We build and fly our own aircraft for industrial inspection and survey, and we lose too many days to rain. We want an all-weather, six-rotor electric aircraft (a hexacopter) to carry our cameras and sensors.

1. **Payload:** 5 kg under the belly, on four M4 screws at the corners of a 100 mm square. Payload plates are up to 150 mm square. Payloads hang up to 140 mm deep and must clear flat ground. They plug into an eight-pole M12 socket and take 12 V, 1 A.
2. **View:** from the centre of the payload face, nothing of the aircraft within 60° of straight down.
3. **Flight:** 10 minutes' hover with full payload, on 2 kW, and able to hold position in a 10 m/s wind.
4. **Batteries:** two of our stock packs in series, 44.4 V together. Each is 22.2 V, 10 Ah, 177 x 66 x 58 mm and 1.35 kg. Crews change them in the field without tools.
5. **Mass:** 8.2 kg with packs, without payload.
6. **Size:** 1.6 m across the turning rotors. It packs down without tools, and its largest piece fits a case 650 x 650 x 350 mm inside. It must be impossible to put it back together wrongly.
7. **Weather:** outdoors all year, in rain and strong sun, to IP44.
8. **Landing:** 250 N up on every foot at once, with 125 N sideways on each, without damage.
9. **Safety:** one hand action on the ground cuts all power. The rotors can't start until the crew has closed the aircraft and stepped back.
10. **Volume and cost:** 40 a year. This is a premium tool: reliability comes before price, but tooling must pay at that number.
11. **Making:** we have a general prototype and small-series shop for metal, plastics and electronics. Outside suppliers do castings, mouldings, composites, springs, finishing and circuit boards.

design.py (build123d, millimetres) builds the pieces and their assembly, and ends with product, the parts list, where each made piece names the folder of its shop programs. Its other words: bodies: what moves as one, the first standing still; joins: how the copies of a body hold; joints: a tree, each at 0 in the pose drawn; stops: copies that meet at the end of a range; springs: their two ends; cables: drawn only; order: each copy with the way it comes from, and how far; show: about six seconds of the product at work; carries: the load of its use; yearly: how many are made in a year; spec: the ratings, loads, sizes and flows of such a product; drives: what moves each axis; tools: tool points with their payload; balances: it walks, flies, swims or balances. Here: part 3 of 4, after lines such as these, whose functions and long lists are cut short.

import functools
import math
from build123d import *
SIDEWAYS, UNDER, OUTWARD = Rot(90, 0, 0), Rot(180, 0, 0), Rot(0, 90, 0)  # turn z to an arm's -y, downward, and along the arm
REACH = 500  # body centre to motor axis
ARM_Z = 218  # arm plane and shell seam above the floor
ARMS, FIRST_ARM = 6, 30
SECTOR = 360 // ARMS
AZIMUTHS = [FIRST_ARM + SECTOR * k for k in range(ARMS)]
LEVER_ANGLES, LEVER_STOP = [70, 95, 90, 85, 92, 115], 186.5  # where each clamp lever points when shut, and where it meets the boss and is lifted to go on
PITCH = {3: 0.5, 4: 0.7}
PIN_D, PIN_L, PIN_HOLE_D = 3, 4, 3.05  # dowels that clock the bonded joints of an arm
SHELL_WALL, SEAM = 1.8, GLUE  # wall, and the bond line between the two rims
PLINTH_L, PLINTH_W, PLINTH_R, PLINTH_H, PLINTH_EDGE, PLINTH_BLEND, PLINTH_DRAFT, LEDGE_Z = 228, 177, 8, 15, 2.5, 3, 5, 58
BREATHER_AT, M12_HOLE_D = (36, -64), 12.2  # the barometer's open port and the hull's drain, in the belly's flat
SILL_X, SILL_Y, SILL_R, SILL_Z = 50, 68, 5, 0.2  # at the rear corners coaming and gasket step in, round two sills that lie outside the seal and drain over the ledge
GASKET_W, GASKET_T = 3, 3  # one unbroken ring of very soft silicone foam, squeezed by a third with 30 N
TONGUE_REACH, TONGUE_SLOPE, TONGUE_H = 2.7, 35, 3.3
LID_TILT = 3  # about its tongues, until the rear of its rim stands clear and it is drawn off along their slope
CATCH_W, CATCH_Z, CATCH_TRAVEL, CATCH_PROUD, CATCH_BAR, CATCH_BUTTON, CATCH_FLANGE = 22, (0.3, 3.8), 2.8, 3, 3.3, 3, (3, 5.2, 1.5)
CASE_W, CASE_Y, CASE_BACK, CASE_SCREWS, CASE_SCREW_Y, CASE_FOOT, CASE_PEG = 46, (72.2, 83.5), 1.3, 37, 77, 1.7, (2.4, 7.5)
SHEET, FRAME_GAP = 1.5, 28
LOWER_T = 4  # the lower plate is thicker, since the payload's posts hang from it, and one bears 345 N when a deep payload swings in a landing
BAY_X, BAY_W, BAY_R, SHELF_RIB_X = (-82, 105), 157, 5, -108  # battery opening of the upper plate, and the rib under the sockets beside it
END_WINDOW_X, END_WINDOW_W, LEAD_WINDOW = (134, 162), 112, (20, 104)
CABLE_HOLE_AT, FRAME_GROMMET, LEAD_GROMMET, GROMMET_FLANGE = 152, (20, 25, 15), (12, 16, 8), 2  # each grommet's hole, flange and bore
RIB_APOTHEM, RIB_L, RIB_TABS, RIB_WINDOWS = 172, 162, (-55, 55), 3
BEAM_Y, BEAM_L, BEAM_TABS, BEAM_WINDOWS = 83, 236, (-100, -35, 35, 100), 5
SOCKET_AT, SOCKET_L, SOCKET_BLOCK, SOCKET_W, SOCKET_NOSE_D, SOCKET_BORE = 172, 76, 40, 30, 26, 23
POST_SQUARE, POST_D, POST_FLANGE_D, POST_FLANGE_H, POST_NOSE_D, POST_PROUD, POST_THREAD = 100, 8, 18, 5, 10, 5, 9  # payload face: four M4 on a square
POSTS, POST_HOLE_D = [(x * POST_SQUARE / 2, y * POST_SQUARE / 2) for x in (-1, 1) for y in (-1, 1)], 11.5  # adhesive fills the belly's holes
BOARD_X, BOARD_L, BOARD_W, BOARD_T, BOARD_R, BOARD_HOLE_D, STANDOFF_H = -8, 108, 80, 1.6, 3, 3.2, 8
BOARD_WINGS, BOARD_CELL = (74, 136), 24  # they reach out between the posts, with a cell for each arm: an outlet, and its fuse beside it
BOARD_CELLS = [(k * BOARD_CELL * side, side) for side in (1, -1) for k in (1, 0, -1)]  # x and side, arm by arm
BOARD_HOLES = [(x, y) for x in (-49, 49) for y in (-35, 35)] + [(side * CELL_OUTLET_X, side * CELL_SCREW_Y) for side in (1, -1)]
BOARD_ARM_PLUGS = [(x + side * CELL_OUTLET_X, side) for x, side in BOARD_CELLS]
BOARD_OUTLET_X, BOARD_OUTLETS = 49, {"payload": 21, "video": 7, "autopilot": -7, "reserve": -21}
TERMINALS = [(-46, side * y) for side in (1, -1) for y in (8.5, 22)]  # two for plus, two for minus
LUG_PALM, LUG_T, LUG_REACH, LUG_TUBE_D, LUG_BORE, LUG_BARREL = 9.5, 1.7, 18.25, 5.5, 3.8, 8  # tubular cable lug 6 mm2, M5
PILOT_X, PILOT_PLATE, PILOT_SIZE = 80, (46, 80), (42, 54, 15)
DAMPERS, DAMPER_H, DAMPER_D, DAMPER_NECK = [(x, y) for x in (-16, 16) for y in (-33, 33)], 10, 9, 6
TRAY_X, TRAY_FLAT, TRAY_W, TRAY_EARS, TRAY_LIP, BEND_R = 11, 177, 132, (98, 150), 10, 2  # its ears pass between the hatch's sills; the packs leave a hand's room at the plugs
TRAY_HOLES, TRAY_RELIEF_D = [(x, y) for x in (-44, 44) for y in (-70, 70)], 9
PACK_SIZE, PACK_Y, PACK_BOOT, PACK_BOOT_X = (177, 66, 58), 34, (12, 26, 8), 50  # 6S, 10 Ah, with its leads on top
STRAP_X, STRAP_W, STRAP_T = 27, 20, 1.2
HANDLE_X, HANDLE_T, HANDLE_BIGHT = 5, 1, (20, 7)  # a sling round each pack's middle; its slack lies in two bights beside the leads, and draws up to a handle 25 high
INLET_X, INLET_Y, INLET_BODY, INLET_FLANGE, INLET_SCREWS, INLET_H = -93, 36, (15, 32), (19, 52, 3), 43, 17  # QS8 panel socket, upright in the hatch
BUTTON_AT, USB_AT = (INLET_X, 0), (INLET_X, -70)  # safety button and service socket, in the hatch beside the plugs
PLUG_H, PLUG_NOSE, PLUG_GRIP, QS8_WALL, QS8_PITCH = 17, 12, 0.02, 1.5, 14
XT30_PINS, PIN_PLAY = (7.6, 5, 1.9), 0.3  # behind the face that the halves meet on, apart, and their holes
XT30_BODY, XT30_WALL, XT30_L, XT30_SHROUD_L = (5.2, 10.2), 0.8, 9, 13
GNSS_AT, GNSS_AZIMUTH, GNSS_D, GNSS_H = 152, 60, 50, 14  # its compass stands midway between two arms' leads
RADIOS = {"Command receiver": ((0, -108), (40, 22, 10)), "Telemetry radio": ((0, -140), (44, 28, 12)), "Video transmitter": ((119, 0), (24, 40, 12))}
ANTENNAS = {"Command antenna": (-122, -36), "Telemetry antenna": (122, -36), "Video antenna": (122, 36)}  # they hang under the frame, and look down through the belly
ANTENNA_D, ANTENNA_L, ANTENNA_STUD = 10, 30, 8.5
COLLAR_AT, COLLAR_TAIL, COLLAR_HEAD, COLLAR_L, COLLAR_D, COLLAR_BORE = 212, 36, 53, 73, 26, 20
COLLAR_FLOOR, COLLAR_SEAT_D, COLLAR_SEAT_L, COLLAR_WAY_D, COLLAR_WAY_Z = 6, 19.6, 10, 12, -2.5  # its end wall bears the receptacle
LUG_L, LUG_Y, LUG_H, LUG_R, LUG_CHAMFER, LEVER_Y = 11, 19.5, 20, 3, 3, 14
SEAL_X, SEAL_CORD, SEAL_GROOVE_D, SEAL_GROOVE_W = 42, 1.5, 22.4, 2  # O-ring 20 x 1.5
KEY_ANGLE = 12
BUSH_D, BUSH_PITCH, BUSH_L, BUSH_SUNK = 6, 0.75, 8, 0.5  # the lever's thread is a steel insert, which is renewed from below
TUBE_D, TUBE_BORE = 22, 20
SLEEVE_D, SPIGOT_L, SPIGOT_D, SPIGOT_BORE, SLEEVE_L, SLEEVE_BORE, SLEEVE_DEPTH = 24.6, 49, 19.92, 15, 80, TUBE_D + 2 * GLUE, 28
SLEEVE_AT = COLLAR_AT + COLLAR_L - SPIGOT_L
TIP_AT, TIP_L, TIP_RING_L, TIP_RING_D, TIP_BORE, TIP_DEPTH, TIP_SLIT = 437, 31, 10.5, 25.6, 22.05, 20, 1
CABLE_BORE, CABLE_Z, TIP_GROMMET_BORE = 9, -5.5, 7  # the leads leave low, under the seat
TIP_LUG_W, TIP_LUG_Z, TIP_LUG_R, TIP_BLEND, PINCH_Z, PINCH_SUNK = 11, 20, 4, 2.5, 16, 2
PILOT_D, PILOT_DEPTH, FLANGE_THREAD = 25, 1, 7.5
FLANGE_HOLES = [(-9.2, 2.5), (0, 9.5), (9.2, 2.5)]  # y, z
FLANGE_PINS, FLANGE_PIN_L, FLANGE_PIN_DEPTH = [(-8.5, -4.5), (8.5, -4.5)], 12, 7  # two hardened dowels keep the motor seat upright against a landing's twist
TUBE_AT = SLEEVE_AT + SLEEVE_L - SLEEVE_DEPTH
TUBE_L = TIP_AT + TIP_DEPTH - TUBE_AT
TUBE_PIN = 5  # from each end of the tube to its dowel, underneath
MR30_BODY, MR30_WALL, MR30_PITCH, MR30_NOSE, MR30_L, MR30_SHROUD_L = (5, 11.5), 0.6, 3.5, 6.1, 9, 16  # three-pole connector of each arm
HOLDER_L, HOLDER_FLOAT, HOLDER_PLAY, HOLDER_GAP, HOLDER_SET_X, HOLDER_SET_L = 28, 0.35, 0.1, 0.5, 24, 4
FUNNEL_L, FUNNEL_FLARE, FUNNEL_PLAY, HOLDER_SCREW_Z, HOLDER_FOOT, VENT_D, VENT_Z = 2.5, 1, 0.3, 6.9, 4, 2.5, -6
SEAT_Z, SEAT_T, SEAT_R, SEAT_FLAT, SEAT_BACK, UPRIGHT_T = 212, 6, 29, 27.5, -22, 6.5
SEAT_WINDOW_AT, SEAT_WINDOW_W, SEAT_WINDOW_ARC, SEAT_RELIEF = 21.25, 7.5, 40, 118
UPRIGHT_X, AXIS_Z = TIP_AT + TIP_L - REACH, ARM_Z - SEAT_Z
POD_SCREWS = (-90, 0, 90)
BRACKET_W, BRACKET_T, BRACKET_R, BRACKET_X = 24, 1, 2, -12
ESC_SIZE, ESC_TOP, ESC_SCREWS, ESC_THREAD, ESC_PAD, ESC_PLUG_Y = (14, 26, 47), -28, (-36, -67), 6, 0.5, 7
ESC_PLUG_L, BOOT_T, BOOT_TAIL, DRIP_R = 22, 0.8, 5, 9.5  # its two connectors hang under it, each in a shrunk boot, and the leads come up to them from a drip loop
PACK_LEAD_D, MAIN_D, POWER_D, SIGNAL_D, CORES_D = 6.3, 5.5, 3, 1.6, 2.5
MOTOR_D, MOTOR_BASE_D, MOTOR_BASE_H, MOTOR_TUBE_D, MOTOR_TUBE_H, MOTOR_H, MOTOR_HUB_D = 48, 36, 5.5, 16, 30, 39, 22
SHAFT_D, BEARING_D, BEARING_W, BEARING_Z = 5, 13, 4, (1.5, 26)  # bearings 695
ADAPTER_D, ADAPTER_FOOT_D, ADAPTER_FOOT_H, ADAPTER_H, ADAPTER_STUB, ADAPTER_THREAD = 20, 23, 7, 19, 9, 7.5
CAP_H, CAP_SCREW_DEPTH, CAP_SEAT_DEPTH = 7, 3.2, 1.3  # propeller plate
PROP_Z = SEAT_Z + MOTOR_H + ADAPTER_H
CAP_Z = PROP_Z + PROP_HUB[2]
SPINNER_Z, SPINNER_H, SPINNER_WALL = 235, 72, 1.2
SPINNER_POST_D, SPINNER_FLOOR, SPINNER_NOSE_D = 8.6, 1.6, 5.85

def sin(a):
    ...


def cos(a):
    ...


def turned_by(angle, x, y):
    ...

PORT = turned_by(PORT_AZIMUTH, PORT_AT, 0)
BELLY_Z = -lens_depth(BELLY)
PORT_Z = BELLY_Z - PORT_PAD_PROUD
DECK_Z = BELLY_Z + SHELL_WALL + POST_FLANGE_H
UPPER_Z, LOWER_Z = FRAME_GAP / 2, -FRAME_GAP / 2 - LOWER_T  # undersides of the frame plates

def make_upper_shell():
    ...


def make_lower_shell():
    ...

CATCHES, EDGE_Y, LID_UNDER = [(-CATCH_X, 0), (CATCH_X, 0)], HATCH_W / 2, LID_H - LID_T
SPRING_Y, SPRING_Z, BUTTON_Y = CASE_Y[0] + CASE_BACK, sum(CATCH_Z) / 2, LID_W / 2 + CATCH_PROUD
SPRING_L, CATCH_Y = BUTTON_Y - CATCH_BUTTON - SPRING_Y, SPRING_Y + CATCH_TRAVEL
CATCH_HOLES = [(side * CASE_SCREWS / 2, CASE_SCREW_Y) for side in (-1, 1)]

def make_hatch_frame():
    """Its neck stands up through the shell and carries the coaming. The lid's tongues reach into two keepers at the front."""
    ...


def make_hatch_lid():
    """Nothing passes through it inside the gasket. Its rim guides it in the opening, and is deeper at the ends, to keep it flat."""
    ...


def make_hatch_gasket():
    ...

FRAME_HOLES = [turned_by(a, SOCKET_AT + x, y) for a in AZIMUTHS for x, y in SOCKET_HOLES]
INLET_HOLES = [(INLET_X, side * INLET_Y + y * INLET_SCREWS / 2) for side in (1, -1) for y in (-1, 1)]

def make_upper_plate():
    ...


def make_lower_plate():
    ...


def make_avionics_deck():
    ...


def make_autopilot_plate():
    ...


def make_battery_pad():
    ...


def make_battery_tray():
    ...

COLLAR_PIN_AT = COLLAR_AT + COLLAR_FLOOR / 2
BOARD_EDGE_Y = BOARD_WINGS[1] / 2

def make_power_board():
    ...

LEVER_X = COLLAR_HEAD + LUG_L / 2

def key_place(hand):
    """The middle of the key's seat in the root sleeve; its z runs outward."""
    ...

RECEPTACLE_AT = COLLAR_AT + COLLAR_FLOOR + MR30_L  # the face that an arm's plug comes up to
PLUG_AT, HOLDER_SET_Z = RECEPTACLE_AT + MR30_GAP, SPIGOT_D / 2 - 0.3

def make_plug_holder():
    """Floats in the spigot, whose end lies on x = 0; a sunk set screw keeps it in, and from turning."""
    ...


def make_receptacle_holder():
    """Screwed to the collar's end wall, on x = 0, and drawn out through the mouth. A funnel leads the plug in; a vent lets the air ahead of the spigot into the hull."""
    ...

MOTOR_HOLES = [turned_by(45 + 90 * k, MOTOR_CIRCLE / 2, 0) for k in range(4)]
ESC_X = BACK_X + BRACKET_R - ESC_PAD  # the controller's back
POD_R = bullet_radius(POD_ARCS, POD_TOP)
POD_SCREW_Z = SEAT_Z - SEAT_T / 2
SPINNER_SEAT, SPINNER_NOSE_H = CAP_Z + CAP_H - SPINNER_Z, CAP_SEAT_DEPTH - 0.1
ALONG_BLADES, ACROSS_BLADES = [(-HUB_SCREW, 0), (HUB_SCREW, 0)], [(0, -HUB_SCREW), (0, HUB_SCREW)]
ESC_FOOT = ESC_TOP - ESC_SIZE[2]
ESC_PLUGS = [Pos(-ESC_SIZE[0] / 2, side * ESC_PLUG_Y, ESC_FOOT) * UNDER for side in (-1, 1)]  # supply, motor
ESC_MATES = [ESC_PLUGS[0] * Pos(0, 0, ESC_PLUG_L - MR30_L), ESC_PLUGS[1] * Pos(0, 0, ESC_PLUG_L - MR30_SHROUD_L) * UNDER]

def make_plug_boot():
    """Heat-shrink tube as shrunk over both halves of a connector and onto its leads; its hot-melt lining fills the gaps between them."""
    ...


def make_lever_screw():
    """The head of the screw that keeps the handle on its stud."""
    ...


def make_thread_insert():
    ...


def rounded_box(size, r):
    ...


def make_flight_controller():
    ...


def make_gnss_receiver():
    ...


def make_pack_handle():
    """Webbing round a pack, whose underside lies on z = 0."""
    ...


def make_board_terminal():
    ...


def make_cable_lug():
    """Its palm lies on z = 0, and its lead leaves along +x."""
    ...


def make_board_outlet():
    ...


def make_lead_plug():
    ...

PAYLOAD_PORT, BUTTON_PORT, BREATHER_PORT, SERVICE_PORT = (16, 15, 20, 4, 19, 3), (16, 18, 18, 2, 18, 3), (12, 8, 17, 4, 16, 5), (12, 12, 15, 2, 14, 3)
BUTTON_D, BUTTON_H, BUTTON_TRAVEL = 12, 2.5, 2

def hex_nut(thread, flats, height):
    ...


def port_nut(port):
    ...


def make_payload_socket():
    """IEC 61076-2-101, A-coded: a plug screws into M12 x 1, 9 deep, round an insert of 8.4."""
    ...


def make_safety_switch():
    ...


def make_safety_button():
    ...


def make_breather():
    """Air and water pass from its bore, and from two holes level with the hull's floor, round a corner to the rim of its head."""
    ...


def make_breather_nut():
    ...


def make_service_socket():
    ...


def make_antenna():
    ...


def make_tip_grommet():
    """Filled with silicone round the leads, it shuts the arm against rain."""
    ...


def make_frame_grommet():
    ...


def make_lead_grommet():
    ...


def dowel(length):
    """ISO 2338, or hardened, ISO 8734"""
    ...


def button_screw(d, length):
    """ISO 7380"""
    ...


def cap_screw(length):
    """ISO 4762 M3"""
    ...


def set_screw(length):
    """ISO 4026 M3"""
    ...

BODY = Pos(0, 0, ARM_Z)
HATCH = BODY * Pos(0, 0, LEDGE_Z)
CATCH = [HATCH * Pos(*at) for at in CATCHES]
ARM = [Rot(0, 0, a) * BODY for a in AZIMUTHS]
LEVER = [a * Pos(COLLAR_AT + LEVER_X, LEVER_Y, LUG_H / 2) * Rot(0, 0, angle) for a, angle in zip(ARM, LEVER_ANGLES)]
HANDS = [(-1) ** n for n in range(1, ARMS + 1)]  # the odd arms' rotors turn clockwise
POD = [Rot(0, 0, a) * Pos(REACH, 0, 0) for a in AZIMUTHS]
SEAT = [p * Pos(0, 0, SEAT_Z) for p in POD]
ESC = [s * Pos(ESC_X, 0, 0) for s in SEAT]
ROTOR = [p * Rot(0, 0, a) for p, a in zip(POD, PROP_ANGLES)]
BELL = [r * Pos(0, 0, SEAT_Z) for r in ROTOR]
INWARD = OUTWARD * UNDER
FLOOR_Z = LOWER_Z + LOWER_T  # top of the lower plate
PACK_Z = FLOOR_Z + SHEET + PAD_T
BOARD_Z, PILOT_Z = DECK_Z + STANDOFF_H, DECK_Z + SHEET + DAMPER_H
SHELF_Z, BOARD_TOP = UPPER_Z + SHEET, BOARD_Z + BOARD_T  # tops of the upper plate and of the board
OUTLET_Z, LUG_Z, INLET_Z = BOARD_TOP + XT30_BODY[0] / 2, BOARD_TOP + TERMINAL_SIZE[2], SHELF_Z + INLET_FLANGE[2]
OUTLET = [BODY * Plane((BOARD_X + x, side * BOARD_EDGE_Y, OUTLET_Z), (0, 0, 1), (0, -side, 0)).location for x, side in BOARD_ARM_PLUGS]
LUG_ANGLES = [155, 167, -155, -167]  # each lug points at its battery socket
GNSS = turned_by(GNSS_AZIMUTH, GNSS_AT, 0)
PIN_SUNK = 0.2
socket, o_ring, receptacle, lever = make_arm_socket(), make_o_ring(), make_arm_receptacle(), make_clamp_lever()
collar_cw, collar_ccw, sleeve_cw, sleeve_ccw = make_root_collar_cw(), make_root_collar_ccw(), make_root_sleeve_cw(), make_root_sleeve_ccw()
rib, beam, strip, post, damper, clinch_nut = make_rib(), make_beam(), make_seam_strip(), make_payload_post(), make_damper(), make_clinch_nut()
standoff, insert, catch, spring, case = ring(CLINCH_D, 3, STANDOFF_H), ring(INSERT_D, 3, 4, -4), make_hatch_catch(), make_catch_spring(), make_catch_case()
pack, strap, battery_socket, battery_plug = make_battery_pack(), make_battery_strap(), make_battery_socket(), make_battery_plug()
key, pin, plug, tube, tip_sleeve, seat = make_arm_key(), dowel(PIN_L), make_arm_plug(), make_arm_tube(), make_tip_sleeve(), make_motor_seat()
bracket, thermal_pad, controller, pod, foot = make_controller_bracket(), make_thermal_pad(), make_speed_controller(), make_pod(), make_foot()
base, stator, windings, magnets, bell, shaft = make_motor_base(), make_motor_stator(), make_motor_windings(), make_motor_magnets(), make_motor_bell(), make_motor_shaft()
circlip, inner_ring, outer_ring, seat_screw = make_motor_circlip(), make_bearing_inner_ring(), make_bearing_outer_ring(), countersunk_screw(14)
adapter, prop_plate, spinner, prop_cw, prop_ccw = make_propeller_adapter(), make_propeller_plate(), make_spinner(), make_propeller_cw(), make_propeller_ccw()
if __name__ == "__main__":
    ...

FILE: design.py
    outlet, lead_plug, terminal, lug, tip_grommet = make_board_outlet(), make_lead_plug(), make_board_terminal(), make_cable_lug(), make_tip_grommet()
    plug_holder, receptacle_holder, holder_set_screw, frame_grommet = make_plug_holder(), make_receptacle_holder(), set_screw(HOLDER_SET_L), make_frame_grommet()
    bush, lever_screw, boot, handle, seat_pin = make_thread_insert(), make_lever_screw(), make_plug_boot(), make_pack_handle(), dowel(FLANGE_PIN_L)
    radio = {name: BODY * Pos(*at, SHELF_Z) * rounded_box(size, 2) for name, (at, size) in RADIOS.items()}
    antenna, antenna_nut = {name: BODY * Pos(*at, LOWER_Z) * make_antenna() for name, at in ANTENNAS.items()}, hex_nut(6, 10, 3)
    assembly = Compound(children=[
        BODY * Pos(0, 0, LOWER_Z) * make_lower_plate(),  # Lower plate-1
        BODY * Pos(0, 0, UPPER_Z) * make_upper_plate(),  # Upper plate-1
        *[a * Rot(0, 0, SECTOR / 2) * Pos(RIB_APOTHEM - SHEET / 2, 0, 0) * Plane.YZ.location * rib for a in ARM],  # Rib
        *[BODY * Pos(SHELF_RIB_X - SHEET / 2, 0, 0) * Plane.YZ.location * rib],  # Rib
        *[BODY * Pos(0, side * BEAM_Y + SHEET / 2, 0) * Plane.XZ.location * beam for side in (1, -1)],  # Beam
        *[a * Pos(SOCKET_AT, 0, 0) * socket for a in ARM],  # Arm socket
        *[BODY * Pos(x, y, LOWER_Z) * UNDER * button_screw(3, 10) for x, y in FRAME_HOLES],  # Lower frame screw, thread lock
        *[BODY * Pos(x, y, SHELF_Z) * button_screw(3, 6) for x, y in FRAME_HOLES],  # Frame screw, thread lock
        *[BODY * Pos(x, y, z) * UNDER * clinch_nut for holes, z in ((TRAY_HOLES, LOWER_Z), (INLET_HOLES, UPPER_Z)) for x, y in holes],  # Clinch nut
        *[a * Pos(CABLE_HOLE_AT, 0, FLOOR_Z) * frame_grommet for a in ARM],  # Frame grommet
        BODY * Pos(*USB_AT, FLOOR_Z) * make_lead_grommet(),  # Lead grommet-1
        *[a * Pos(COLLAR_AT, 0, 0) * collar_cw for a in ARM[0::2]],  # Root collar CW
        *[a * Pos(COLLAR_AT, 0, 0) * collar_ccw for a in ARM[1::2]],  # Root collar CCW
        *[a * Pos(COLLAR_PIN_AT, PIN_L + PIN_SUNK - SOCKET_NOSE_D / 2, 0) * SIDEWAYS * pin for a in ARM],  # Collar pin
        *[a * Pos(COLLAR_AT + SEAL_X, 0, 0) * OUTWARD * o_ring for a in ARM],  # Arm O-ring
        *[a * Pos(COLLAR_AT + COLLAR_FLOOR, 0, 0) * receptacle_holder for a in ARM],  # Receptacle holder
        *[a * Pos(RECEPTACLE_AT, 0, 0) * INWARD * receptacle for a in ARM],  # Arm receptacle
        *[a * Pos(COLLAR_AT + COLLAR_FLOOR + HOLDER_FOOT, 0, HOLDER_SCREW_Z) * OUTWARD * cap_screw(10) for a in ARM],  # Holder screw, nylon patch
        *[a * Pos(COLLAR_AT + LEVER_X, LEVER_Y, BUSH_SUNK - LUG_H / 2) * bush for a in ARM],  # Thread insert
        *[at * lever for at in LEVER],  # Clamp lever
        *[at * lever_screw for at in LEVER],  # Lever screw
        *[BODY * Pos(x, y, BELLY_Z - POST_PROUD) * post for x, y in POSTS],  # Payload post
        *[BODY * Pos(x, y, FLOOR_Z) * button_screw(4, 10) for x, y in POSTS],  # Post screw, thread lock
        BODY * Pos(0, 0, DECK_Z) * make_avionics_deck(),  # Avionics deck-1
        *[BODY * Pos(BOARD_X + x, y, DECK_Z) * standoff for x, y in BOARD_HOLES],  # Board standoff
        BODY * Pos(BOARD_X, 0, BOARD_Z) * make_power_board(),  # Power board-1
        *[BODY * Pos(BOARD_X + x, y, BOARD_TOP) * terminal for x, y in TERMINALS],  # Board terminal
        *[BODY * Pos(BOARD_X + x, y, LUG_Z) * Rot(0, 0, angle) * lug for (x, y), angle in zip(TERMINALS, LUG_ANGLES)],  # Cable lug
        *[BODY * Pos(BOARD_X + x, y, LUG_Z + LUG_T) * button_screw(5, 8) for x, y in TERMINALS],  # Terminal screw, nylon patch
        *[o * outlet for o in OUTLET],  # Board outlet
        *[o * lead_plug for o in OUTLET],  # Arm lead plug
        *[BODY * Pos(BOARD_X + x, y, BOARD_TOP) * button_screw(3, 6) for x, y in BOARD_HOLES],  # Board screw, thread lock
        *[BODY * Pos(PILOT_X + x, y, DECK_Z + SHEET) * damper for x, y in DAMPERS],  # Damper
        BODY * Pos(PILOT_X, 0, PILOT_Z) * make_autopilot_plate(),  # Autopilot plate-1
        BODY * Pos(PILOT_X, 0, PILOT_Z + SHEET) * make_flight_controller(),  # Flight controller-1
        BODY * Pos(*GNSS, SHELF_Z) * make_gnss_receiver(),  # Satellite receiver-1
        radio["Command receiver"],  # Command receiver-1
        radio["Telemetry radio"],  # Telemetry radio-1
        radio["Video transmitter"],  # Video transmitter-1
        antenna["Command antenna"],  # Command antenna-1
        antenna["Telemetry antenna"],  # Telemetry antenna-1
        antenna["Video antenna"],  # Video antenna-1
        *[BODY * Pos(*at, FLOOR_Z) * antenna_nut for at in ANTENNAS.values()],  # Antenna nut, thread lock
        *[BODY * Pos(INLET_X, side * INLET_Y, SHELF_Z) * battery_socket for side in (1, -1)],  # Battery socket
        *[BODY * Pos(x, y, INLET_Z) * button_screw(3, 8) for x, y in INLET_HOLES],  # Socket screw, thread lock
        BODY * Pos(*USB_AT, SHELF_Z) * UNDER * make_service_socket(),  # Service socket-1
        BODY * Pos(*USB_AT, UPPER_Z) * UNDER * port_nut(SERVICE_PORT),  # Service socket nut-1
        BODY * Pos(*BUTTON_AT, SHELF_Z) * UNDER * make_safety_switch(),  # Safety switch-1
        BODY * Pos(*BUTTON_AT, SHELF_Z + BUTTON_PORT[3]) * UNDER * make_safety_button(),  # Safety button-1
        BODY * Pos(*BUTTON_AT, UPPER_Z) * UNDER * port_nut(BUTTON_PORT),  # Safety switch nut-1
        BODY * UNDER * make_lower_shell(),  # Lower shell-1
        BODY * Pos(*PORT, PORT_Z) * make_payload_socket(),  # Payload socket-1
        BODY * Pos(*PORT, PORT_Z + SHELL_WALL) * port_nut(PAYLOAD_PORT),  # Payload socket nut-1
        BODY * Pos(*BREATHER_AT, BELLY_Z) * make_breather(),  # Breather drain-1
        BODY * Pos(*BREATHER_AT, BELLY_Z + SHELL_WALL) * make_breather_nut(),  # Breather nut-1
        *[a * Rot(0, 0, SECTOR / 2) * strip for a in ARM],  # Seam strip
        BODY * make_upper_shell(),  # Upper shell-1
        HATCH * make_hatch_frame(),  # Hatch frame-1
        BODY * Pos(0, 0, FLOOR_Z) * make_battery_tray(),  # Battery tray-1
        *[BODY * Pos(x, y, FLOOR_Z + SHEET) * button_screw(3, 8) for x, y in TRAY_HOLES],  # Tray screw, thread lock
        BODY * Pos(TRAY_X, 0, FLOOR_Z + SHEET) * make_battery_pad(),  # Battery pad-1
        *[BODY * Pos(TRAY_X, side * PACK_Y, PACK_Z) * pack for side in (1, -1)],  # Battery pack
        *[BODY * Pos(HANDLE_X, side * PACK_Y, PACK_Z) * handle for side in (1, -1)],  # Pack handle
        *[BODY * Pos(side * STRAP_X, 0, FLOOR_Z) * strap for side in (1, -1)],  # Battery strap
        *[BODY * Pos(INLET_X, side * INLET_Y, INLET_Z) * battery_plug for side in (1, -1)],  # Battery plug
        HATCH * make_hatch_lid(),  # Hatch lid-1
        HATCH * Pos(0, 0, LID_UNDER - GASKET_T) * make_hatch_gasket(),  # Hatch gasket-1
        *[c * Pos(x, y, SILL_Z) * insert for c in CATCH for x, y in CATCH_HOLES],  # Catch insert
        *[c * catch for c in CATCH],  # Hatch catch
        *[c * Pos(0, SPRING_Y + SPRING_L, SPRING_Z) * SIDEWAYS * spring for c in CATCH],  # Catch spring
        *[c * case for c in CATCH],  # Catch case
        *[c * Pos(x, y, SILL_Z + CASE_FOOT) * button_screw(3, 5) for c in CATCH for x, y in CATCH_HOLES],  # Catch screw, thread lock
        *[a * Pos(SLEEVE_AT, 0, 0) * sleeve_cw for a in ARM[0::2]],  # Root sleeve CW
        *[a * Pos(SLEEVE_AT, 0, 0) * sleeve_ccw for a in ARM[1::2]],  # Root sleeve CCW
        *[a * Pos(SLEEVE_AT, 0, 0) * key_place(hand) * key for a, hand in zip(ARM, HANDS)],  # Arm key
        *[a * Pos(SLEEVE_AT, 0, 0) * plug_holder for a in ARM],  # Plug holder
        *[a * Pos(SLEEVE_AT + HOLDER_SET_X, 0, HOLDER_SET_Z) * holder_set_screw for a in ARM],  # Holder set screw, thread lock
        *[a * Pos(PLUG_AT, 0, 0) * INWARD * plug for a in ARM],  # Arm plug
        *[a * Pos(TUBE_AT, 0, 0) * OUTWARD * tube for a in ARM],  # Arm tube
        *[a * Pos(TUBE_AT + x, 0, PIN_SUNK - SLEEVE_D / 2) * pin for a in ARM for x in (TUBE_PIN, TUBE_L - TUBE_PIN)],  # Tube pin
        *[a * Pos(TIP_AT, 0, 0) * tip_sleeve for a in ARM],  # Tip sleeve
        *[a * Pos(TIP_AT + TIP_RING_L / 2, PINCH_SUNK - TIP_LUG_W / 2, -PINCH_Z) * SIDEWAYS * cap_screw(10) for a in ARM],  # Pinch screw, thread lock
        *[a * Pos(TIP_AT + TIP_L - PILOT_DEPTH - FLANGE_PIN_DEPTH, y, z) * OUTWARD * seat_pin for a in ARM for y, z in FLANGE_PINS],  # Seat pin
        *[s * seat for s in SEAT],  # Motor seat
        *[s * Pos(UPRIGHT_X + UPRIGHT_T, y, AXIS_Z + z) * OUTWARD * seat_screw for s in SEAT for y, z in FLANGE_HOLES],  # Seat screw, thread lock
        *[a * Pos(TIP_AT + TIP_DEPTH, 0, CABLE_Z) * OUTWARD * tip_grommet for a in ARM],  # Tip grommet
        *[s * base for s in SEAT],  # Motor base
        *[s * stator for s in SEAT],  # Motor stator
        *[s * windings for s in SEAT],  # Motor windings
        *[s * Pos(0, 0, z) * outer_ring for s in SEAT for z in BEARING_Z],  # Motor bearing outer ring
        *[b * Pos(0, 0, z) * inner_ring for b in BELL for z in BEARING_Z],  # Motor bearing inner ring
        *[b * shaft for b in BELL],  # Motor shaft
        *[b * circlip for b in BELL],  # Motor circlip
        *[b * magnets for b in BELL],  # Motor magnet ring
        *[b * bell for b in BELL],  # Motor bell
        *[s * Pos(0, 0, -SEAT_T) * bracket for s in SEAT],  # Controller bracket
        *[s * Pos(x, y, -SEAT_T - BRACKET_T) * UNDER * button_screw(3, 12) for s in SEAT for x, y in MOTOR_HOLES],  # Motor screw, thread lock
        *[e * Pos(ESC_PAD, 0, ESC_TOP - ESC_SIZE[2] / 2) * Rot(0, -90, 0) * thermal_pad for e in ESC],  # Thermal pad
        *[e * controller for e in ESC],  # Speed controller
        *[e * Pos(ESC_PAD + BRACKET_T, 0, z) * OUTWARD * button_screw(3, 6) for e in ESC for z in ESC_SCREWS],  # Controller screw, thread lock
        *[e * ESC_MATES[0] * receptacle for e in ESC],  # Controller plug
        *[e * ESC_MATES[1] * plug for e in ESC],  # Motor plug
        *[e * at * boot for e in ESC for at in ESC_PLUGS],  # Plug boot
        *[p * pod for p in POD],  # Pod
        *[p * foot for p in POD],  # Foot
        *[p * Rot(0, 0, a) * Pos(POD_R, 0, POD_SCREW_Z) * OUTWARD * button_screw(3, 8) for p in POD for a in POD_SCREWS],  # Pod screw, nylon patch
        *[b * Pos(0, 0, MOTOR_H) * adapter for b in BELL],  # Propeller adapter
        *[b * Pos(x, y, MOTOR_H + ADAPTER_FOOT_H) * cap_screw(12) for b in BELL for x, y in ALONG_BLADES],  # Adapter screw, thread lock
        *[r * Pos(0, 0, PROP_Z) * prop_cw for r in ROTOR[0::2]],  # Propeller CW
        *[r * Pos(0, 0, PROP_Z) * prop_ccw for r in ROTOR[1::2]],  # Propeller CCW
        *[r * Pos(0, 0, CAP_Z) * prop_plate for r in ROTOR],  # Propeller plate
        *[r * Pos(x, y, CAP_Z + CAP_H - CAP_SCREW_DEPTH) * cap_screw(16) for r in ROTOR for x, y in ACROSS_BLADES],  # Propeller screw, thread lock
        *[r * Pos(0, 0, SPINNER_Z) * spinner for r in ROTOR],  # Spinner
        *[r * Pos(x, y, SPINNER_Z + SPINNER_SEAT + SPINNER_FLOOR) * cap_screw(8) for r in ROTOR for x, y in ALONG_BLADES],  # Spinner screw, nylon patch
    ])


# ---------------------------------------------------------------- product

NUMBERS = range(1, ARMS + 1)
UP, DOWN = [0, 0, 1], [0, 0, -1]
HANDED = ("Root collar", "Root sleeve", "Propeller")


def copies(name, count, group=1):
    """The names of the copies of a piece, where each group (an arm) has count of them."""
    return [f"{name}-{(group - 1) * count + i}" for i in range(1, count + 1)]


def one(n, name):
    """Arm n's copy of a piece."""
    return f"{name} {'CW' if n % 2 else 'CCW'}-{(n + 1) // 2}" if name in HANDED else f"{name}-{n}"


def of_arm(n, *names):
    return [one(n, name) for name in names]


def along(n, x, y=0, z=0):
    """A direction of arm n."""
    return [round(v, 4) for v in (*turned_by(AZIMUTHS[n - 1], x, y), z)]


def on_arm(n, x, y=0, z=0):
    return along(n, x, y, ARM_Z + z)


def stator_of(n):
    return of_arm(n, "Motor base", "Motor stator", "Motor windings") + copies("Motor bearing outer ring", 2, n)


def bell_of(n):
    return of_arm(n, "Motor bell", "Motor magnet ring", "Motor shaft", "Motor circlip") + copies("Motor bearing inner ring", 2, n)


def arm_body(n):
    return (of_arm(n, "Root sleeve", "Arm key", "Plug holder", "Holder set screw, thread lock", "Arm plug", "Arm tube", "Tip sleeve", "Pinch screw, thread lock", "Motor seat", "Tip grommet",
                   "Controller bracket", "Thermal pad", "Speed controller", "Controller plug", "Motor plug", "Pod", "Foot") + stator_of(n) + copies("Tube pin", 2, n) + copies("Plug boot", 2, n)
            + copies("Seat pin", 2, n) + copies("Seat screw, thread lock", 3, n) + copies("Motor screw, thread lock", 4, n) + copies("Controller screw, thread lock", 2, n) + copies("Pod screw, nylon patch", 3, n))


def rotor_body(n):
    return (bell_of(n) + of_arm(n, "Propeller adapter", "Propeller", "Propeller plate", "Spinner") + copies("Adapter screw, thread lock", 2, n)
            + copies("Propeller screw, thread lock", 2, n) + copies("Spinner screw, nylon patch", 2, n))

def put(names, way=None, travel=0):
    names = [names] if isinstance(names, str) else names
    return {"put": names, "from": way, "travel": travel} if way else {"put": names}


def group(name, steps, way, travel):
    return [{"group": name, "steps": steps}, put(f"@{name}", way, travel)]


def arm_steps(n):
    out, inward, rib_side = along(n, 1), along(n, -1), along(n, 0, -1)
    root = [put(one(n, "Root sleeve")), put(f"Arm key-{n}", along(n, 0, -cos(KEY_ANGLE), -HANDS[n - 1] * sin(KEY_ANGLE)), 10)]
    return [
        put(f"Tip sleeve-{n}"), put(f"Tip grommet-{n}", out, 15), put(copies("Seat pin", 2, n), out, 15), put(f"Motor seat-{n}", out, 10), put(copies("Seat screw, thread lock", 3, n), out, 20),
        put(f"Arm tube-{n}", inward, 30), *group(f"root {n}", root, inward, 35), put(copies("Tube pin", 2, n), DOWN, 10), put(f"Pinch screw, thread lock-{n}", rib_side, 15),
        *group(f"plug {n}", [put(f"Plug holder-{n}"), put(f"Arm plug-{n}", inward, 15)], inward, 35), put(f"Holder set screw, thread lock-{n}", UP, 10),
        put(stator_of(n) + bell_of(n), UP, 30), put(f"Controller bracket-{n}", DOWN, 10), put(copies("Motor screw, thread lock", 4, n), DOWN, 15),
        put(f"Thermal pad-{n}", inward, 10), put(f"Speed controller-{n}", DOWN, 70), put(copies("Controller screw, thread lock", 2, n), out, 10),
        put(of_arm(n, "Controller plug", "Motor plug"), DOWN, 20), put(copies("Plug boot", 2, n), DOWN, 30),  # the boots wait on the leads, and are slid up and shrunk
        *group(f"pod {n}", [put(f"Pod-{n}"), put(f"Foot-{n}", DOWN, 20)], DOWN, 130),
        *[put(screw, along(n, cos(a), sin(a)), 12) for screw, a in zip(copies("Pod screw, nylon patch", 3, n), POD_SCREWS)],
        put(f"Propeller adapter-{n}", UP, 10), put(copies("Adapter screw, thread lock", 2, n), UP, 30),
    ]


def collar_steps(n):
    out = along(n, 1)
    return [put(one(n, "Root collar"), out, 40), put(f"Collar pin-{n}", along(n, 0, -1), 10), put(f"Thread insert-{n}", DOWN, 12),
            *group(f"receptacle {n}", [put(f"Receptacle holder-{n}"), put(f"Arm receptacle-{n}", along(n, -1), 20)], out, 70),
            put(f"Holder screw, nylon patch-{n}", out, 80), put(f"Arm O-ring-{n}", out, 40)]


def catch_steps(n):
    return group(f"catch {n}", [put(f"Catch case-{n}"), put(f"Catch spring-{n}", [0, 1, 0], 15), put(f"Hatch catch-{n}", DOWN, 10)], UP, 10)


def pack_steps(n):
    return group(f"pack {n}", [put(f"Battery pack-{n}"), {"put": [f"Pack handle-{n}"], "in_place": "wound"}], UP, 80)


BOARD_SCREWS, LUGS, GROMMETS = len(BOARD_HOLES), len(TERMINALS), ["Lead grommet-1", *copies("Frame grommet", ARMS)]
FRAME_SCREWS, RIBS, COLLARS = len(FRAME_HOLES), copies("Rib", ARMS + 1), [one(n, "Root collar") for n in NUMBERS]
TONGUES, LID_WAY = [0, -EDGE_Y, ARM_Z + LEDGE_Z], [0, round(cos(TONGUE_SLOPE), 4), round(sin(TONGUE_SLOPE), 4)]
ORDER = [
    put("Lower plate-1"), put(copies("Clinch nut", 4), DOWN, 5), put(GROMMETS, UP, 8),
    put([f"{name}-1" for name in ANTENNAS], DOWN, 10), put(copies("Antenna nut, thread lock", len(ANTENNAS)), UP, 10), put(copies("Arm socket", ARMS), UP, 10),
    put(copies("Lower frame screw, thread lock", FRAME_SCREWS), DOWN, 12), put(RIBS + copies("Beam", 2), UP, 35),
    *group("shelf", [put("Upper plate-1"), put(copies("Clinch nut", 4, 2), DOWN, 5), put("Service socket-1", UP, 15), put(["Safety switch-1", "Safety button-1"], UP, 25),
                     put(["Service socket nut-1", "Safety switch nut-1"], DOWN, 20)], UP, 25),
    put(copies("Frame screw, thread lock", FRAME_SCREWS), UP, 10), *[step for n in NUMBERS for step in collar_steps(n)],
    *group("avionics", [put("Avionics deck-1"), put(copies("Board standoff", BOARD_SCREWS), DOWN, 12), put(copies("Payload post", 4), DOWN, 40), put(copies("Damper", 4), UP, 10),
                        put("Autopilot plate-1", UP, 10), put("Flight controller-1", UP, 10),
                        *group("board", [put("Power board-1"), put(copies("Board terminal", LUGS) + copies("Board outlet", ARMS), UP, 10)], UP, 40),
                        put(copies("Board screw, thread lock", BOARD_SCREWS), UP, 10)], DOWN, 30),
    put(copies("Post screw, thread lock", 4), UP, 12), put(copies("Battery socket", 2), UP, 20), put(copies("Socket screw, thread lock", 4), UP, 15),
    put(copies("Cable lug", LUGS), UP, 60), put(copies("Terminal screw, nylon patch", LUGS), UP, 60),
    *[put(f"Arm lead plug-{n}", [0, side, 0], 10) for n, (_, side) in zip(NUMBERS, BOARD_ARM_PLUGS)],
    put(["Satellite receiver-1", *[f"{name}-1" for name in RADIOS]], UP, 10),
    *group("belly", [put("Lower shell-1"), put(["Payload socket-1", "Breather drain-1"], DOWN, 20), put(["Payload socket nut-1", "Breather nut-1"], UP, 20),
                     put(copies("Seam strip", ARMS), UP, 10)], DOWN, 70),
    *group("dome", [put("Upper shell-1"), put("Hatch frame-1", DOWN, 70), put(copies("Catch insert", 4), UP, 10)], UP, 50),
    *catch_steps(1), *catch_steps(2), put(copies("Catch screw, thread lock", 4), UP, 10),
    put("Battery tray-1", UP, 80), put(copies("Tray screw, thread lock", 4), UP, 80), put("Battery pad-1", UP, 80),
    *[step for n in NUMBERS for step in group(f"arm {n}", arm_steps(n), along(n, 1), 65)],
    *[put(of_arm(n, "Clamp lever", "Lever screw"), UP, 25) for n in NUMBERS],
    put([one(n, "Propeller") for n in NUMBERS], UP, 15), put(copies("Propeller plate", ARMS), UP, 10), put(copies("Propeller screw, thread lock", 2 * ARMS), UP, 20),
    put(copies("Spinner", ARMS), UP, 55), put(copies("Spinner screw, nylon patch", 2 * ARMS), UP, 35),
    *pack_steps(1), *pack_steps(2), {"put": copies("Battery strap", 2), "in_place": "threaded"},  # they go in open with the tray, and are closed here
    put(copies("Battery plug", 2), UP, 60),  # the packs are strapped down before they are plugged in
    {"group": "lid", "steps": [put("Hatch lid-1"), put("Hatch gasket-1", DOWN, 15)]}, {**put("@lid", LID_WAY, 60), "turn": {"at": TONGUES, "axis": [1, 0, 0], "angle": LID_TILT}},
]

JOINS = [
    *[[web, f"{plate} plate-1", "glue"] for web in RIBS + copies("Beam", 2) + copies("Arm socket", ARMS) for plate in ("Lower", "Upper")],
    # Clinch nuts and standoffs are pressed in until the sheet flows into their undercuts
    *[[nut, f"{plate} plate-1", "press"] for k, plate in enumerate(("Lower", "Upper"), 1) for nut in copies("Clinch nut", 4, k)],
    *[[standoff_, "Avionics deck-1", "press"] for standoff_ in copies("Board standoff", BOARD_SCREWS)],
    *[[post_, other, "glue"] for post_ in copies("Payload post", 4) for other in ("Avionics deck-1", "Lower shell-1")],
    *[[damper_, other, "snap"] for damper_ in copies("Damper", 4) for other in ("Avionics deck-1", "Autopilot plate-1")],
    # The flight controller, receivers and radios sit on double-sided foam tape
    ["Flight controller-1", "Autopilot plate-1", "glue"],
    *[[f"{name}-1", "Upper plate-1", "glue"] for name in ("Satellite receiver", *RADIOS)],
    # The shells are bonded with elastic polyurethane, which follows them as the sun warms them
    *[[piece, f"{half} shell-1", "glue"] for piece in copies("Seam strip", ARMS) + COLLARS for half in ("Lower", "Upper")],
    ["Upper shell-1", "Lower shell-1", "glue"], ["Hatch frame-1", "Upper shell-1", "glue"], ["Hatch gasket-1", "Hatch lid-1", "glue"], ["Battery pad-1", "Battery tray-1", "glue"],
    *[[insert_, "Hatch frame-1", "press"] for insert_ in copies("Catch insert", 4)],  # knurled, and melted in with a hot tip
    ["Payload socket nut-1", "Lower shell-1", "glue"],  # so that the socket is changed from outside
    *[[f"Pack handle-{n}", f"Battery pack-{n}", "glue"] for n in (1, 2)],
    *[[boot_, other, "glue"] for n in NUMBERS for boot_, plug_ in zip(copies("Plug boot", 2, n), ("Controller plug", "Motor plug")) for other in of_arm(n, plug_, "Speed controller")],
    *[[grommet_, "Lower plate-1", "glue"] for grommet_ in GROMMETS],
    # Each strap runs through two slots of the tray, and closes on itself by hook and loop
    *[[strap_, pack_, "tie"] for strap_ in copies("Battery strap", 2) for pack_ in copies("Battery pack", 2)],
    # The plugs hold by the friction of their contact springs, and are pulled by hand
    *[[f"Battery plug-{n}", f"Battery socket-{n}", "press"] for n in (1, 2)],
    *[[*of_arm(n, *pair), "press"] for n in NUMBERS for pair in (("Arm lead plug", "Board outlet"), ("Controller plug", "Speed controller"), ("Motor plug", "Speed controller"))],
    *[[connector, "Power board-1", "solder"] for connector in copies("Board terminal", LUGS) + copies("Board outlet", ARMS)],
    *[[*of_arm(n, a, b), how] for n in NUMBERS for a, b, how in (
        ("Root collar", "Arm socket", "glue"), ("Collar pin", "Root collar", "glue"), ("Arm receptacle", "Receptacle holder", "glue"), ("Arm key", "Root sleeve", "glue"),
        ("Arm plug", "Plug holder", "glue"), ("Arm tube", "Root sleeve", "glue"), ("Arm tube", "Tip sleeve", "glue"), ("Tip sleeve", "Arm tube", "clamp"),
        ("Foot", "Pod", "glue"), ("Tip grommet", "Tip sleeve", "glue"))],
    *[[pin_, one(n, sleeve_), "glue"] for n in NUMBERS for pin_, sleeve_ in zip(copies("Tube pin", 2, n), ("Root sleeve", "Tip sleeve"))],
    # Retaining compound fills the play of the seat's dowels, and cures with the seat screwed on
    *[[pin_, other, "glue"] for n in NUMBERS for pin_ in copies("Seat pin", 2, n) for other in of_arm(n, "Tip sleeve", "Motor seat")],
]

LEVER_SWINGS = [LEVER_STOP - angle for angle in LEVER_ANGLES]
CATCH_AT = [[x, SPRING_Y, ARM_Z + LEDGE_Z + SPRING_Z] for x, _ in CATCHES]
JOINTS = [
    # With both buttons pressed the lid tilts on its tongues, and is then drawn off them
    {"name": "hatch", "type": "turn-slide", "on": "frame", "moves": "lid", "at": TONGUES, "axis": LID_WAY, "about": [1, 0, 0], "range": {"turn": [0, LID_TILT], "slide": [0, 60]},
     "comes_out": True, "after": {"catch 1": CATCH_TRAVEL, "catch 2": CATCH_TRAVEL, "hatch.turn": LID_TILT}, "holds_by": ["Hatch catch-1", "Hatch lid-1"]},
    *[{"name": f"catch {n}", "type": "slide", "on": "frame", "moves": f"catch {n}", "at": at, "axis": [0, -1, 0], "range": [0, CATCH_TRAVEL]} for n, at in enumerate(CATCH_AT, 1)],
    {"name": "safety button", "type": "slide", "on": "frame", "moves": "button", "at": [*BUTTON_AT, ARM_Z + SHELF_Z], "axis": DOWN, "range": [0, BUTTON_TRAVEL]},
    *[{"name": f"lever {n}", "type": "screw", "on": "frame", "moves": f"lever {n}", "at": on_arm(n, COLLAR_AT + LEVER_X, LEVER_Y, LUG_H / 2), "axis": UP,
       "pitch": PITCH[4], "range": [0, LEVER_SWINGS[n - 1]], "holds_by": of_arm(n, "Clamp lever", "Root collar")} for n in NUMBERS],
    *[{"name": f"arm {n}", "type": "slide", "on": "frame", "moves": f"arm {n}", "at": on_arm(n, COLLAR_AT + COLLAR_L), "axis": along(n, 1), "range": [0, 65],
       "comes_out": True, "after": {f"lever {n}": LEVER_SWINGS[n - 1]}, "holds_by": of_arm(n, "Root collar", "Root sleeve")} for n in NUMBERS],
    *[{"name": f"rotor {n}", "type": "hinge", "on": f"arm {n}", "moves": f"rotor {n}", "at": on_arm(n, REACH, 0, SEAT_Z + MOTOR_H - ARM_Z), "axis": UP} for n in NUMBERS],
]

# Supply rails
#   44.4 V (50.4 V full): two 6S 10 Ah packs in series on 8 AWG, each on an anti-spark QS8-S plug of 110 A, 180 A peak; 45 A in loaded hover, 90 A at most for good, 120 A for 10 s.
#       Each pole goes by two 10 AWG leads to two M5 terminals of 85 A on the power board, and plus on through two 100 A fuses side by side, which carry 120 A when derated for sharing and heat.
#       Both plugs stand in the open hatch, beside the strapped packs: pulling either cuts everything.
#   44.4 V to each arm: a sand-filled 30 A cartridge fuse, which breaks 20 kA where the packs give 1.8 kA, and an XT30 on the power board; 16 AWG, twisted, through the arm's MR30 and the tube to the speed controller.
#   5 V 1 A, twice: two fused 100 V step-down converters, fed from ahead of the main fuses, each on its own lead to an input of the flight controller, which takes whichever is alive;
#       through it they feed the satellite receiver, command receiver, telemetry radio and the safety button's lamp.
#   12 V 1 A, twice: two more such converters on the motor rail, one for the video transmitter and one for the payload socket.
# Signals: pack voltage and current go to the flight controller with its first supply; one pulse lead runs from it through each MR30's middle contact to the controller, and returns by the minus.
#   The payload socket's eight poles: 12 V and ground; video and its screen, to the transmitter; serial in and out, trigger and ground, to the flight controller.
#   The lit safety button in the open hatch is held after the packs are plugged in. It starts nothing, and only lets the transmitter arm the craft. Nothing senses the lid: the crew itself must shut it and step back before arming.
#       The rotors are stopped by the transmitter's cut switch, by a lost link on the ground, and by themselves after a landing; nobody goes near them until they stand.
#   A USB lead runs from the flight controller to the service socket in the hatch, and a coaxial lead from each radio to its antenna.
# The motors have no brake and no encoder: the controllers sense the rotors from the windings.
RED, BLACK, WHITE = "red rubber", "black rubber", "white rubber"
PILOT_PORT_Z, OVER_BOARD_Z, WINDOW_X = PILOT_Z + SHEET + 11, -21, sum(END_WINDOW_X) / 2
PILOT_BACK, PILOT_FRONT, PILOT_SIDE = PILOT_X - PILOT_SIZE[0] / 2, PILOT_X + PILOT_SIZE[0] / 2, PILOT_SIZE[1] / 2
# The y of each lead's contact, and its y and z in the bundle
ARM_LEADS = [(POWER_D, RED, -MR30_PITCH, -1.5, -1.2), (POWER_D, BLACK, MR30_PITCH, 1.5, -1.2), (SIGNAL_D, WHITE, 0, 0, 0.9)]


def cable(d, finish, points, body="frame"):
    return {"d": d, "finish": finish, "through": [[body, list(at), list(way)] for at, way in points]}


def inside(x, y, z, *way):
    return [x, y, ARM_Z + z], way


def in_arm(n, x, y, z, *way):
    return on_arm(n, x, y, z), along(n, *way)


def in_pod(n, x, y, z, *way):
    return in_arm(n, REACH + x, y, z - AXIS_Z, *way)


def drip_loop(n, y):
    """From the tail of a boot down, round and up again on the inner side of the pod."""
    x, tail = ESC_X - ESC_SIZE[0] / 2, ESC_FOOT - ESC_PLUG_L - BOOT_TAIL
    return [in_pod(n, x, y, tail + BOOT_TAIL, 0, 0, -1), in_pod(n, x, y, tail, 0, 0, -1), in_pod(n, x - DRIP_R, y, tail - DRIP_R, -1, 0, 0), in_pod(n, x - 2 * DRIP_R, y, tail, 0, 0, 1)]


def arm_cables(n):
    mouth, out = TIP_AT + TIP_L - PILOT_DEPTH, []
    for d, finish, contact, y, z in ARM_LEADS:
        out.append(cable(d, finish, [
            *drip_loop(n, contact - ESC_PLUG_Y), in_pod(n, z - 22.4, y, -9, -0.15, 0, 1), in_arm(n, mouth, y, CABLE_Z + z, -1, 0, 0),
            in_arm(n, TIP_AT, y, z - 3, -1, 0, 0), in_arm(n, SLEEVE_AT + HOLDER_L, contact, 0, -1, 0, 0), in_arm(n, PLUG_AT + MR30_SHROUD_L, contact, 0, -1, 0, 0)], f"arm {n}"))
    for k in (-1, 0, 1):
        x, y = turned_by(55 + 9 * k, 1, 0)
        out.append(cable(POWER_D, BLACK, [
            *drip_loop(n, ESC_PLUG_Y + k * MR30_PITCH), in_pod(n, *turned_by(90 + 10 * k, SEAT_WINDOW_AT - 1, 0), ESC_TOP - 12, 0.2, 0, 1),
            in_pod(n, SEAT_WINDOW_AT * x, SEAT_WINDOW_AT * y, -SEAT_T, 0, 0, 1), in_pod(n, MOTOR_BASE_D / 2 * x, MOTOR_BASE_D / 2 * y, 2.5, -x, -y, 1)], f"arm {n}"))
    return out


def into_arm(n, contact, y, z):
    """From under the lower plate, up through its grommet and along the socket to the receptacle."""
    return [in_arm(n, 118, y, z - 32, 1, 0, 0.1), in_arm(n, CABLE_HOLE_AT - z, y, LOWER_Z + LOWER_T / 2, 0.6, 0, 0.8), in_arm(n, SOCKET_AT + 4, y, z, 1, 0, 0),
            in_arm(n, RECEPTACLE_AT - MR30_L, contact, 0, 1, 0, 0)]


def body_cables(n):
    (x, side), out = BOARD_ARM_PLUGS[n - 1], []
    turn = BOARD_CELLS[n - 1][0] // BOARD_CELL
    for d, finish, contact, y, z in ARM_LEADS[:2]:
        start = inside(BOARD_X + x - side * math.copysign(XT30_PINS[1] / 2, y), side * (BOARD_EDGE_Y + XT30_SHROUD_L), OUTLET_Z, 0, side, 0)
        bend = 12 + turn * side * y
        round_post = [inside(BOARD_X + x + turn * 12, side * (BOARD_EDGE_Y + XT30_SHROUD_L + bend), OUTLET_Z, turn, 0, 0), inside(turn * 68, side * (60 + bend), OUTLET_Z + 1, turn, -0.8 * side, 0)] if turn else []
        out.append(cable(d, finish, [start, *round_post, *into_arm(n, contact, y, z)]))
    if turn > 0:
        way = [inside(PILOT_FRONT - 5, side * PILOT_SIDE, PILOT_PORT_Z, 0, side, 0)]
    else:
        y = side * (24 + 10 * turn)
        way = [inside(PILOT_BACK, y, PILOT_PORT_Z, -1, 0, 0), inside(25, y + side * 3, OVER_BOARD_Z, -1, 0.2 * side, 0)]
        way += [inside(-55, side * 34, OVER_BOARD_Z, -1, 0.4 * side, 0)] if turn else [inside(0, side * 60, OVER_BOARD_Z - 3, 0, side, -0.1)]
    return [*out, cable(SIGNAL_D, WHITE, [*way, *into_arm(n, *ARM_LEADS[2][2:])])]


def battery_cables():
    """Each pack's leads lie on top of it, and touch no metal. The inner poles of the sockets go to the board, and a link joins the outer ones."""
    out, pole, tail, over = [], QS8_PITCH / 2, SHELF_Z - INLET_H, PACK_Z + PACK_SIZE[2] + 5
    for side in (1, -1):
        for wide, finish in ((-pole, RED), (pole, BLACK)):
            out.append(cable(PACK_LEAD_D, finish, [inside(TRAY_X + PACK_BOOT_X - PACK_BOOT[0] / 2, side * PACK_Y + wide, over - 0.4, -1, 0, 0),
                                                   inside(INLET_X + 19, side * INLET_Y + wide, over, -1, 0, 0), inside(INLET_X, side * INLET_Y + wide, INLET_Z + PLUG_H, 0, 0, -1)]))
    for k, ((x, y), angle) in enumerate(zip(TERMINALS, LUG_ANGLES)):
        dx, dy = turned_by(angle, 1, 0)
        out.append(cable(MAIN_D, RED if y > 0 else BLACK, [inside(INLET_X, math.copysign(INLET_Y - pole + (k % 2 - 0.5) * MAIN_D, y), tail, 0, 0, -1),
                                                           inside(BOARD_X + x + LUG_REACH * dx, y + LUG_REACH * dy, LUG_Z + LUG_TUBE_D / 2, -dx, -dy, 0)]))
    link = [inside(INLET_X, INLET_Y + pole, tail, 0, 0, -1), inside(INLET_X - 5, 0, tail - 38, 0, -1, 0), inside(INLET_X, -INLET_Y - pole, tail, 0, 0, 1)]
    return [*out, cable(PACK_LEAD_D, BLACK, link)]


def avionics_cables():
    outlet = {name: inside(BOARD_X + BOARD_OUTLET_X, y, BOARD_TOP + 4, 0, 0, 1) for name, y in BOARD_OUTLETS.items()}
    (video_x, _), (video_l, _, video_h) = RADIOS["Video transmitter"]
    (px, py), payload_z = PORT, PORT_Z + PAYLOAD_PORT[1]
    video = lambda y: [inside(WINDOW_X, y, 0, 0, 0, 1), inside(video_x + video_l / 2, y, SHELF_Z + video_h / 2, -1, 0, 0)]
    ways = [
        *[[outlet[name], inside(PILOT_BACK, BOARD_OUTLETS[name] + 2, PILOT_PORT_Z, 1, 0, 0)] for name in ("autopilot", "reserve")],
        [outlet["video"], inside(60, 7, -19.5, 1, 0, 0), inside(WINDOW_X - 20, 3, -22, 1, 0, 0), *video(0)],
        [outlet["payload"], inside(38, 50, -25, 0, 1, 0), inside(px - 3, py - 2, payload_z, 0, 0, -1)],
        [inside(px + 2, py - 3, payload_z, 0, 0, 1), inside(70, 60, -25, 0.2, -1, 0), inside(PILOT_X - 8, PILOT_SIDE, PILOT_PORT_Z, 0, -1, 0)],
        [inside(px + 3, py + 2, payload_z, 0, 0, 1), inside(100, 78, -23, 1, -0.5, 0), inside(WINDOW_X - 6, 36, -23, 0.3, -1, 0), *video(8)],
        [inside(*USB_AT, SHELF_Z - SERVICE_PORT[1], 0, 0, -1), inside(*USB_AT, LOWER_Z, 0, 0, -1), inside(-80, -68, -27.5, 1, 0.1, 0), inside(48, -66, -23, 1, 0, 0), inside(PILOT_BACK + 7, -50, -23, 0, 1, 0),
         inside(PILOT_BACK + 7, -PILOT_SIDE, PILOT_PORT_Z, 0, 1, 0)],
        [inside(*BUTTON_AT, SHELF_Z - BUTTON_PORT[1], 0, 0, -1), inside(-70, 0, OVER_BOARD_Z, 1, 0, 0), inside(30, 0, OVER_BOARD_Z, 1, 0, 0), inside(PILOT_BACK, 1, PILOT_PORT_Z, 1, 0, 0)],
        [inside(GNSS[0] + GNSS_D / 2 * cos(45), GNSS[1] - GNSS_D / 2 * sin(45), SHELF_Z + 4, 1, -1, 0), inside(WINDOW_X - 2, 62, SHELF_Z + 8, 0.3, -1, 0), inside(WINDOW_X + 4, 42, 0, 0, -0.2, -1),
         inside(WINDOW_X - 16, 20, PILOT_PORT_Z, -1, -0.2, 0), inside(PILOT_FRONT, 18, PILOT_PORT_Z, -1, 0, 0)]]
    for k, ((_, y), (length, *_)) in enumerate(list(RADIOS.values())[:2]):  # down through the side windows of both plates
        x = PILOT_X + 6 * k
        ways.append([inside(length / 2, y + 5, SHELF_Z + 6, 1, 0, 0), inside(50, y, 0, 0, 0, -1), inside(x - 8, -85, -23.5, 0.3, 1, 0), inside(x, -PILOT_SIDE, PILOT_PORT_Z, 0, 1, 0)])
    out = [cable(CORES_D, BLACK, way) for way in ways]
    for ((x, y), (length, *_)), (to_x, to_y) in zip(RADIOS.values(), ANTENNAS.values()):  # over the upper plate, and down through its end windows
        side = math.copysign(1, to_x)
        over = [inside(side * 105, y * 0.75, SHELF_Z + 4, side, 0.7, 0), inside(side * (WINDOW_X - 4), -60, SHELF_Z + 8, 0.2 * side, 1, 0)] if y else []
        out.append(cable(SIGNAL_D, BLACK, [inside(x + side * length / 2, y - 5 if y else 15, SHELF_Z + 6, side, 0, 0), *over,
                                           inside(side * (WINDOW_X - 5), to_y - 8, UPPER_Z, -0.3 * side, 0.3, -1), inside(to_x, to_y, LOWER_Z + ANTENNA_STUD, 0, 0, -1)]))
    return out


def female(d, pitch, start, end):
    return {"male": False, "d": d, "pitch": pitch, "from": list(start), "to": list(end)}


def male(d, pitch, start, end):
    return {**female(d, pitch, start, end), "male": True}


def port_threads(port, pitch):
    """Those of a panel fitting, and of its nut."""
    return [male(port[0], pitch, (0, 0, 0), (0, 0, port[1]))], [female(port[0], pitch, (0, 0, 0), (0, 0, port[5]))]


def made(folder, material, finish, **more):
    return {"folder": folder, "material": material, "finish": finish, **more}


def bought(name, material, finish, grams, **more):
    return {"bought": name, "material": material, "finish": finish, "grams": grams, **more}


def screw(size, finish="blackened steel"):
    return {"bought": size, "material": "stainless steel 304", "finish": finish}


def antenna_for(band, grams):
    return bought(f"stub antenna {band} for bulkhead mounting, M6 x 0.75, with coaxial lead", "TPE", "black plastic", grams, threads=[male(6, 0.75, (0, 0, 0), (0, 0, ANTENNA_STUD))])


BAR, STRONG, THIN, ANODISED = "aluminium 6061-T6", "aluminium 7075-T6", "aluminium 5052-H32", "black anodised"
MOTOR = "brushless outrunner motor 4216, 170 KV, 44.4 V 850 W, sensorless, varnished, with two sealed stainless bearings 695"
BUTTON = "push button switch 16 mm, momentary, with 5 V ring lamp, IP67, with seal"
RATCHET_LEVER = "ratchet clamping lever M4 x 20, lever 30 mm, nylon with stainless stud"
MR30_MALE, MR30_FEMALE = (bought(f"MR30-{half}, 3 poles, 15 A, 30 A peak", "PA6", "yellow plastic", 1.3) for half in ("M plug", "FB receptacle"))
PAYLOAD_THREADS, BUTTON_THREADS, BREATHER_THREADS, SERVICE_THREADS = port_threads(PAYLOAD_PORT, 1.5), port_threads(BUTTON_PORT, 1), port_threads(BREATHER_PORT, 1.5), port_threads(SERVICE_PORT, 1)
HOVER_RPM, PEAK_RPM = 4700, 6600
SPIN = 2880

product = {
    "name": "All-weather industrial hexacopter",
    "yearly": 40,
    "pieces": {
        "Upper shell": made("upper_shell", "ASA", "#0c0c0e paint"),
        "Lower shell": made("lower_shell", "ASA", "#ff6a13 paint"),
        "Seam strip": made("seam_strip", "PA12", "grey plastic"),
        "Hatch frame": made("hatch_frame", "PA12", "#141416 paint"),
        "Hatch lid": made("hatch_lid", "PA12", "#242427 paint"),
        "Hatch gasket": made("hatch_gasket", "foam", "black rubber"),
        "Hatch catch": made("hatch_catch", "PA12", "#242427 paint"),
        "Catch spring": made("catch_spring", "stainless steel 304", "stainless steel"),
        "Catch case": made("catch_case", "PA12", "grey plastic"),
        "Lower plate": made("lower_plate", BAR, ANODISED),
        "Upper plate": made("upper_plate", BAR, ANODISED),
        "Rib": made("rib", BAR, ANODISED),
        "Beam": made("beam", BAR, ANODISED),
        "Avionics deck": made("avionics_deck", BAR, ANODISED),
        "Autopilot plate": made("autopilot_plate", BAR, ANODISED),
        "Battery tray": made("battery_tray", THIN, ANODISED),
        "Battery pad": made("battery_pad", "foam", "dark grey rubber"),
        "Payload post": made("payload_post", BAR, ANODISED),
        "Power board": made("power_board", "FR4", "green plastic"),
        "Arm socket": made("arm_socket", BAR, "aluminium"),
        "Root collar CW": made("root_collar_cw", BAR, ANODISED),
        "Root collar CCW": made("root_collar_ccw", BAR, ANODISED),
        "Root sleeve CW": made("root_sleeve_cw", BAR, ANODISED),
        "Root sleeve CCW": made("root_sleeve_ccw", BAR, ANODISED),
        "Plug holder": made("plug_holder", "PA12", "grey plastic"),
        "Receptacle holder": made("receptacle_holder", "PA12", "grey plastic"),
        "Tip sleeve": made("tip_sleeve", BAR, ANODISED),
        "Motor seat": made("motor_seat", STRONG, ANODISED),
        "Controller bracket": made("controller_bracket", THIN, "aluminium"),
        "Thermal pad": made("thermal_pad", "silicone", "light blue rubber"),
        "Pod": made("pod", "PA12", "#19191c paint"),
        "Foot": made("foot", "PA12", "#ff6a13 paint"),
        "Propeller adapter": made("propeller_adapter", BAR, "clear anodised"),
        "Propeller plate": made("propeller_plate", BAR, ANODISED),
        "Spinner": made("spinner", "PA12", "#19191c paint"),
        "Arm tube": bought(f"woven carbon fibre tube {TUBE_D} x {TUBE_BORE}, ground to h9, cut to {TUBE_L}, with two {PIN_HOLE_D} holes drilled in line", "carbon fibre", "#2a2a2c plastic", 17.5),
        "Propeller CW": bought("carbon fibre propeller 17.5 x 6.3 in, clockwise", "carbon fibre", "#2f2f32 plastic", 33),
        "Propeller CCW": bought("carbon fibre propeller 17.5 x 6.3 in, anticlockwise", "carbon fibre", "#2f2f32 plastic", 33),
        "Motor base": bought(MOTOR, "aluminium 7075", ANODISED, 18, threads=[female(3, 0.5, (x, y, 0), (x, y, MOTOR_BASE_H)) for x, y in MOTOR_HOLES]),
        "Motor stator": bought(MOTOR, "silicon steel", "dark grey paint", 80),
        "Motor windings": bought(MOTOR, "copper", "copper", 42),
        "Motor magnet ring": bought(MOTOR, "steel and neodymium", "blackened steel", 48),
        "Motor bell": bought(MOTOR, "aluminium 7075", "chrome", 13, threads=[female(3, 0.5, (x, y, MOTOR_H), (x, y, MOTOR_H - 6.5)) for x, y in ALONG_BLADES]),
        "Motor shaft": bought(MOTOR, "stainless steel 420", "stainless steel", 6.5),
        "Motor circlip": bought(MOTOR, "stainless steel 420", "stainless steel", 0.1),
        "Motor bearing outer ring": bought(MOTOR, "stainless steel 420", "stainless steel", 1.7),
        "Motor bearing inner ring": bought(MOTOR, "stainless steel 420", "stainless steel", 0.7),
        "Speed controller": bought("brushless speed controller 40 A 12S with 100 V transistors, settable current limit and two MR30 on its underside, potted IP67", "aluminium", ANODISED, 48,
                                   threads=[female(3, 0.5, (0, 0, z), (-ESC_THREAD, 0, z)) for z in ESC_SCREWS]),
        "Arm plug": MR30_MALE,
        "Arm receptacle": MR30_FEMALE,
        "Controller plug": MR30_FEMALE,
        "Motor plug": MR30_MALE,
        "Plug boot": bought("adhesive-lined heat-shrink tube 12/3, cut to 28", "polyolefin", "black plastic", 0.8),
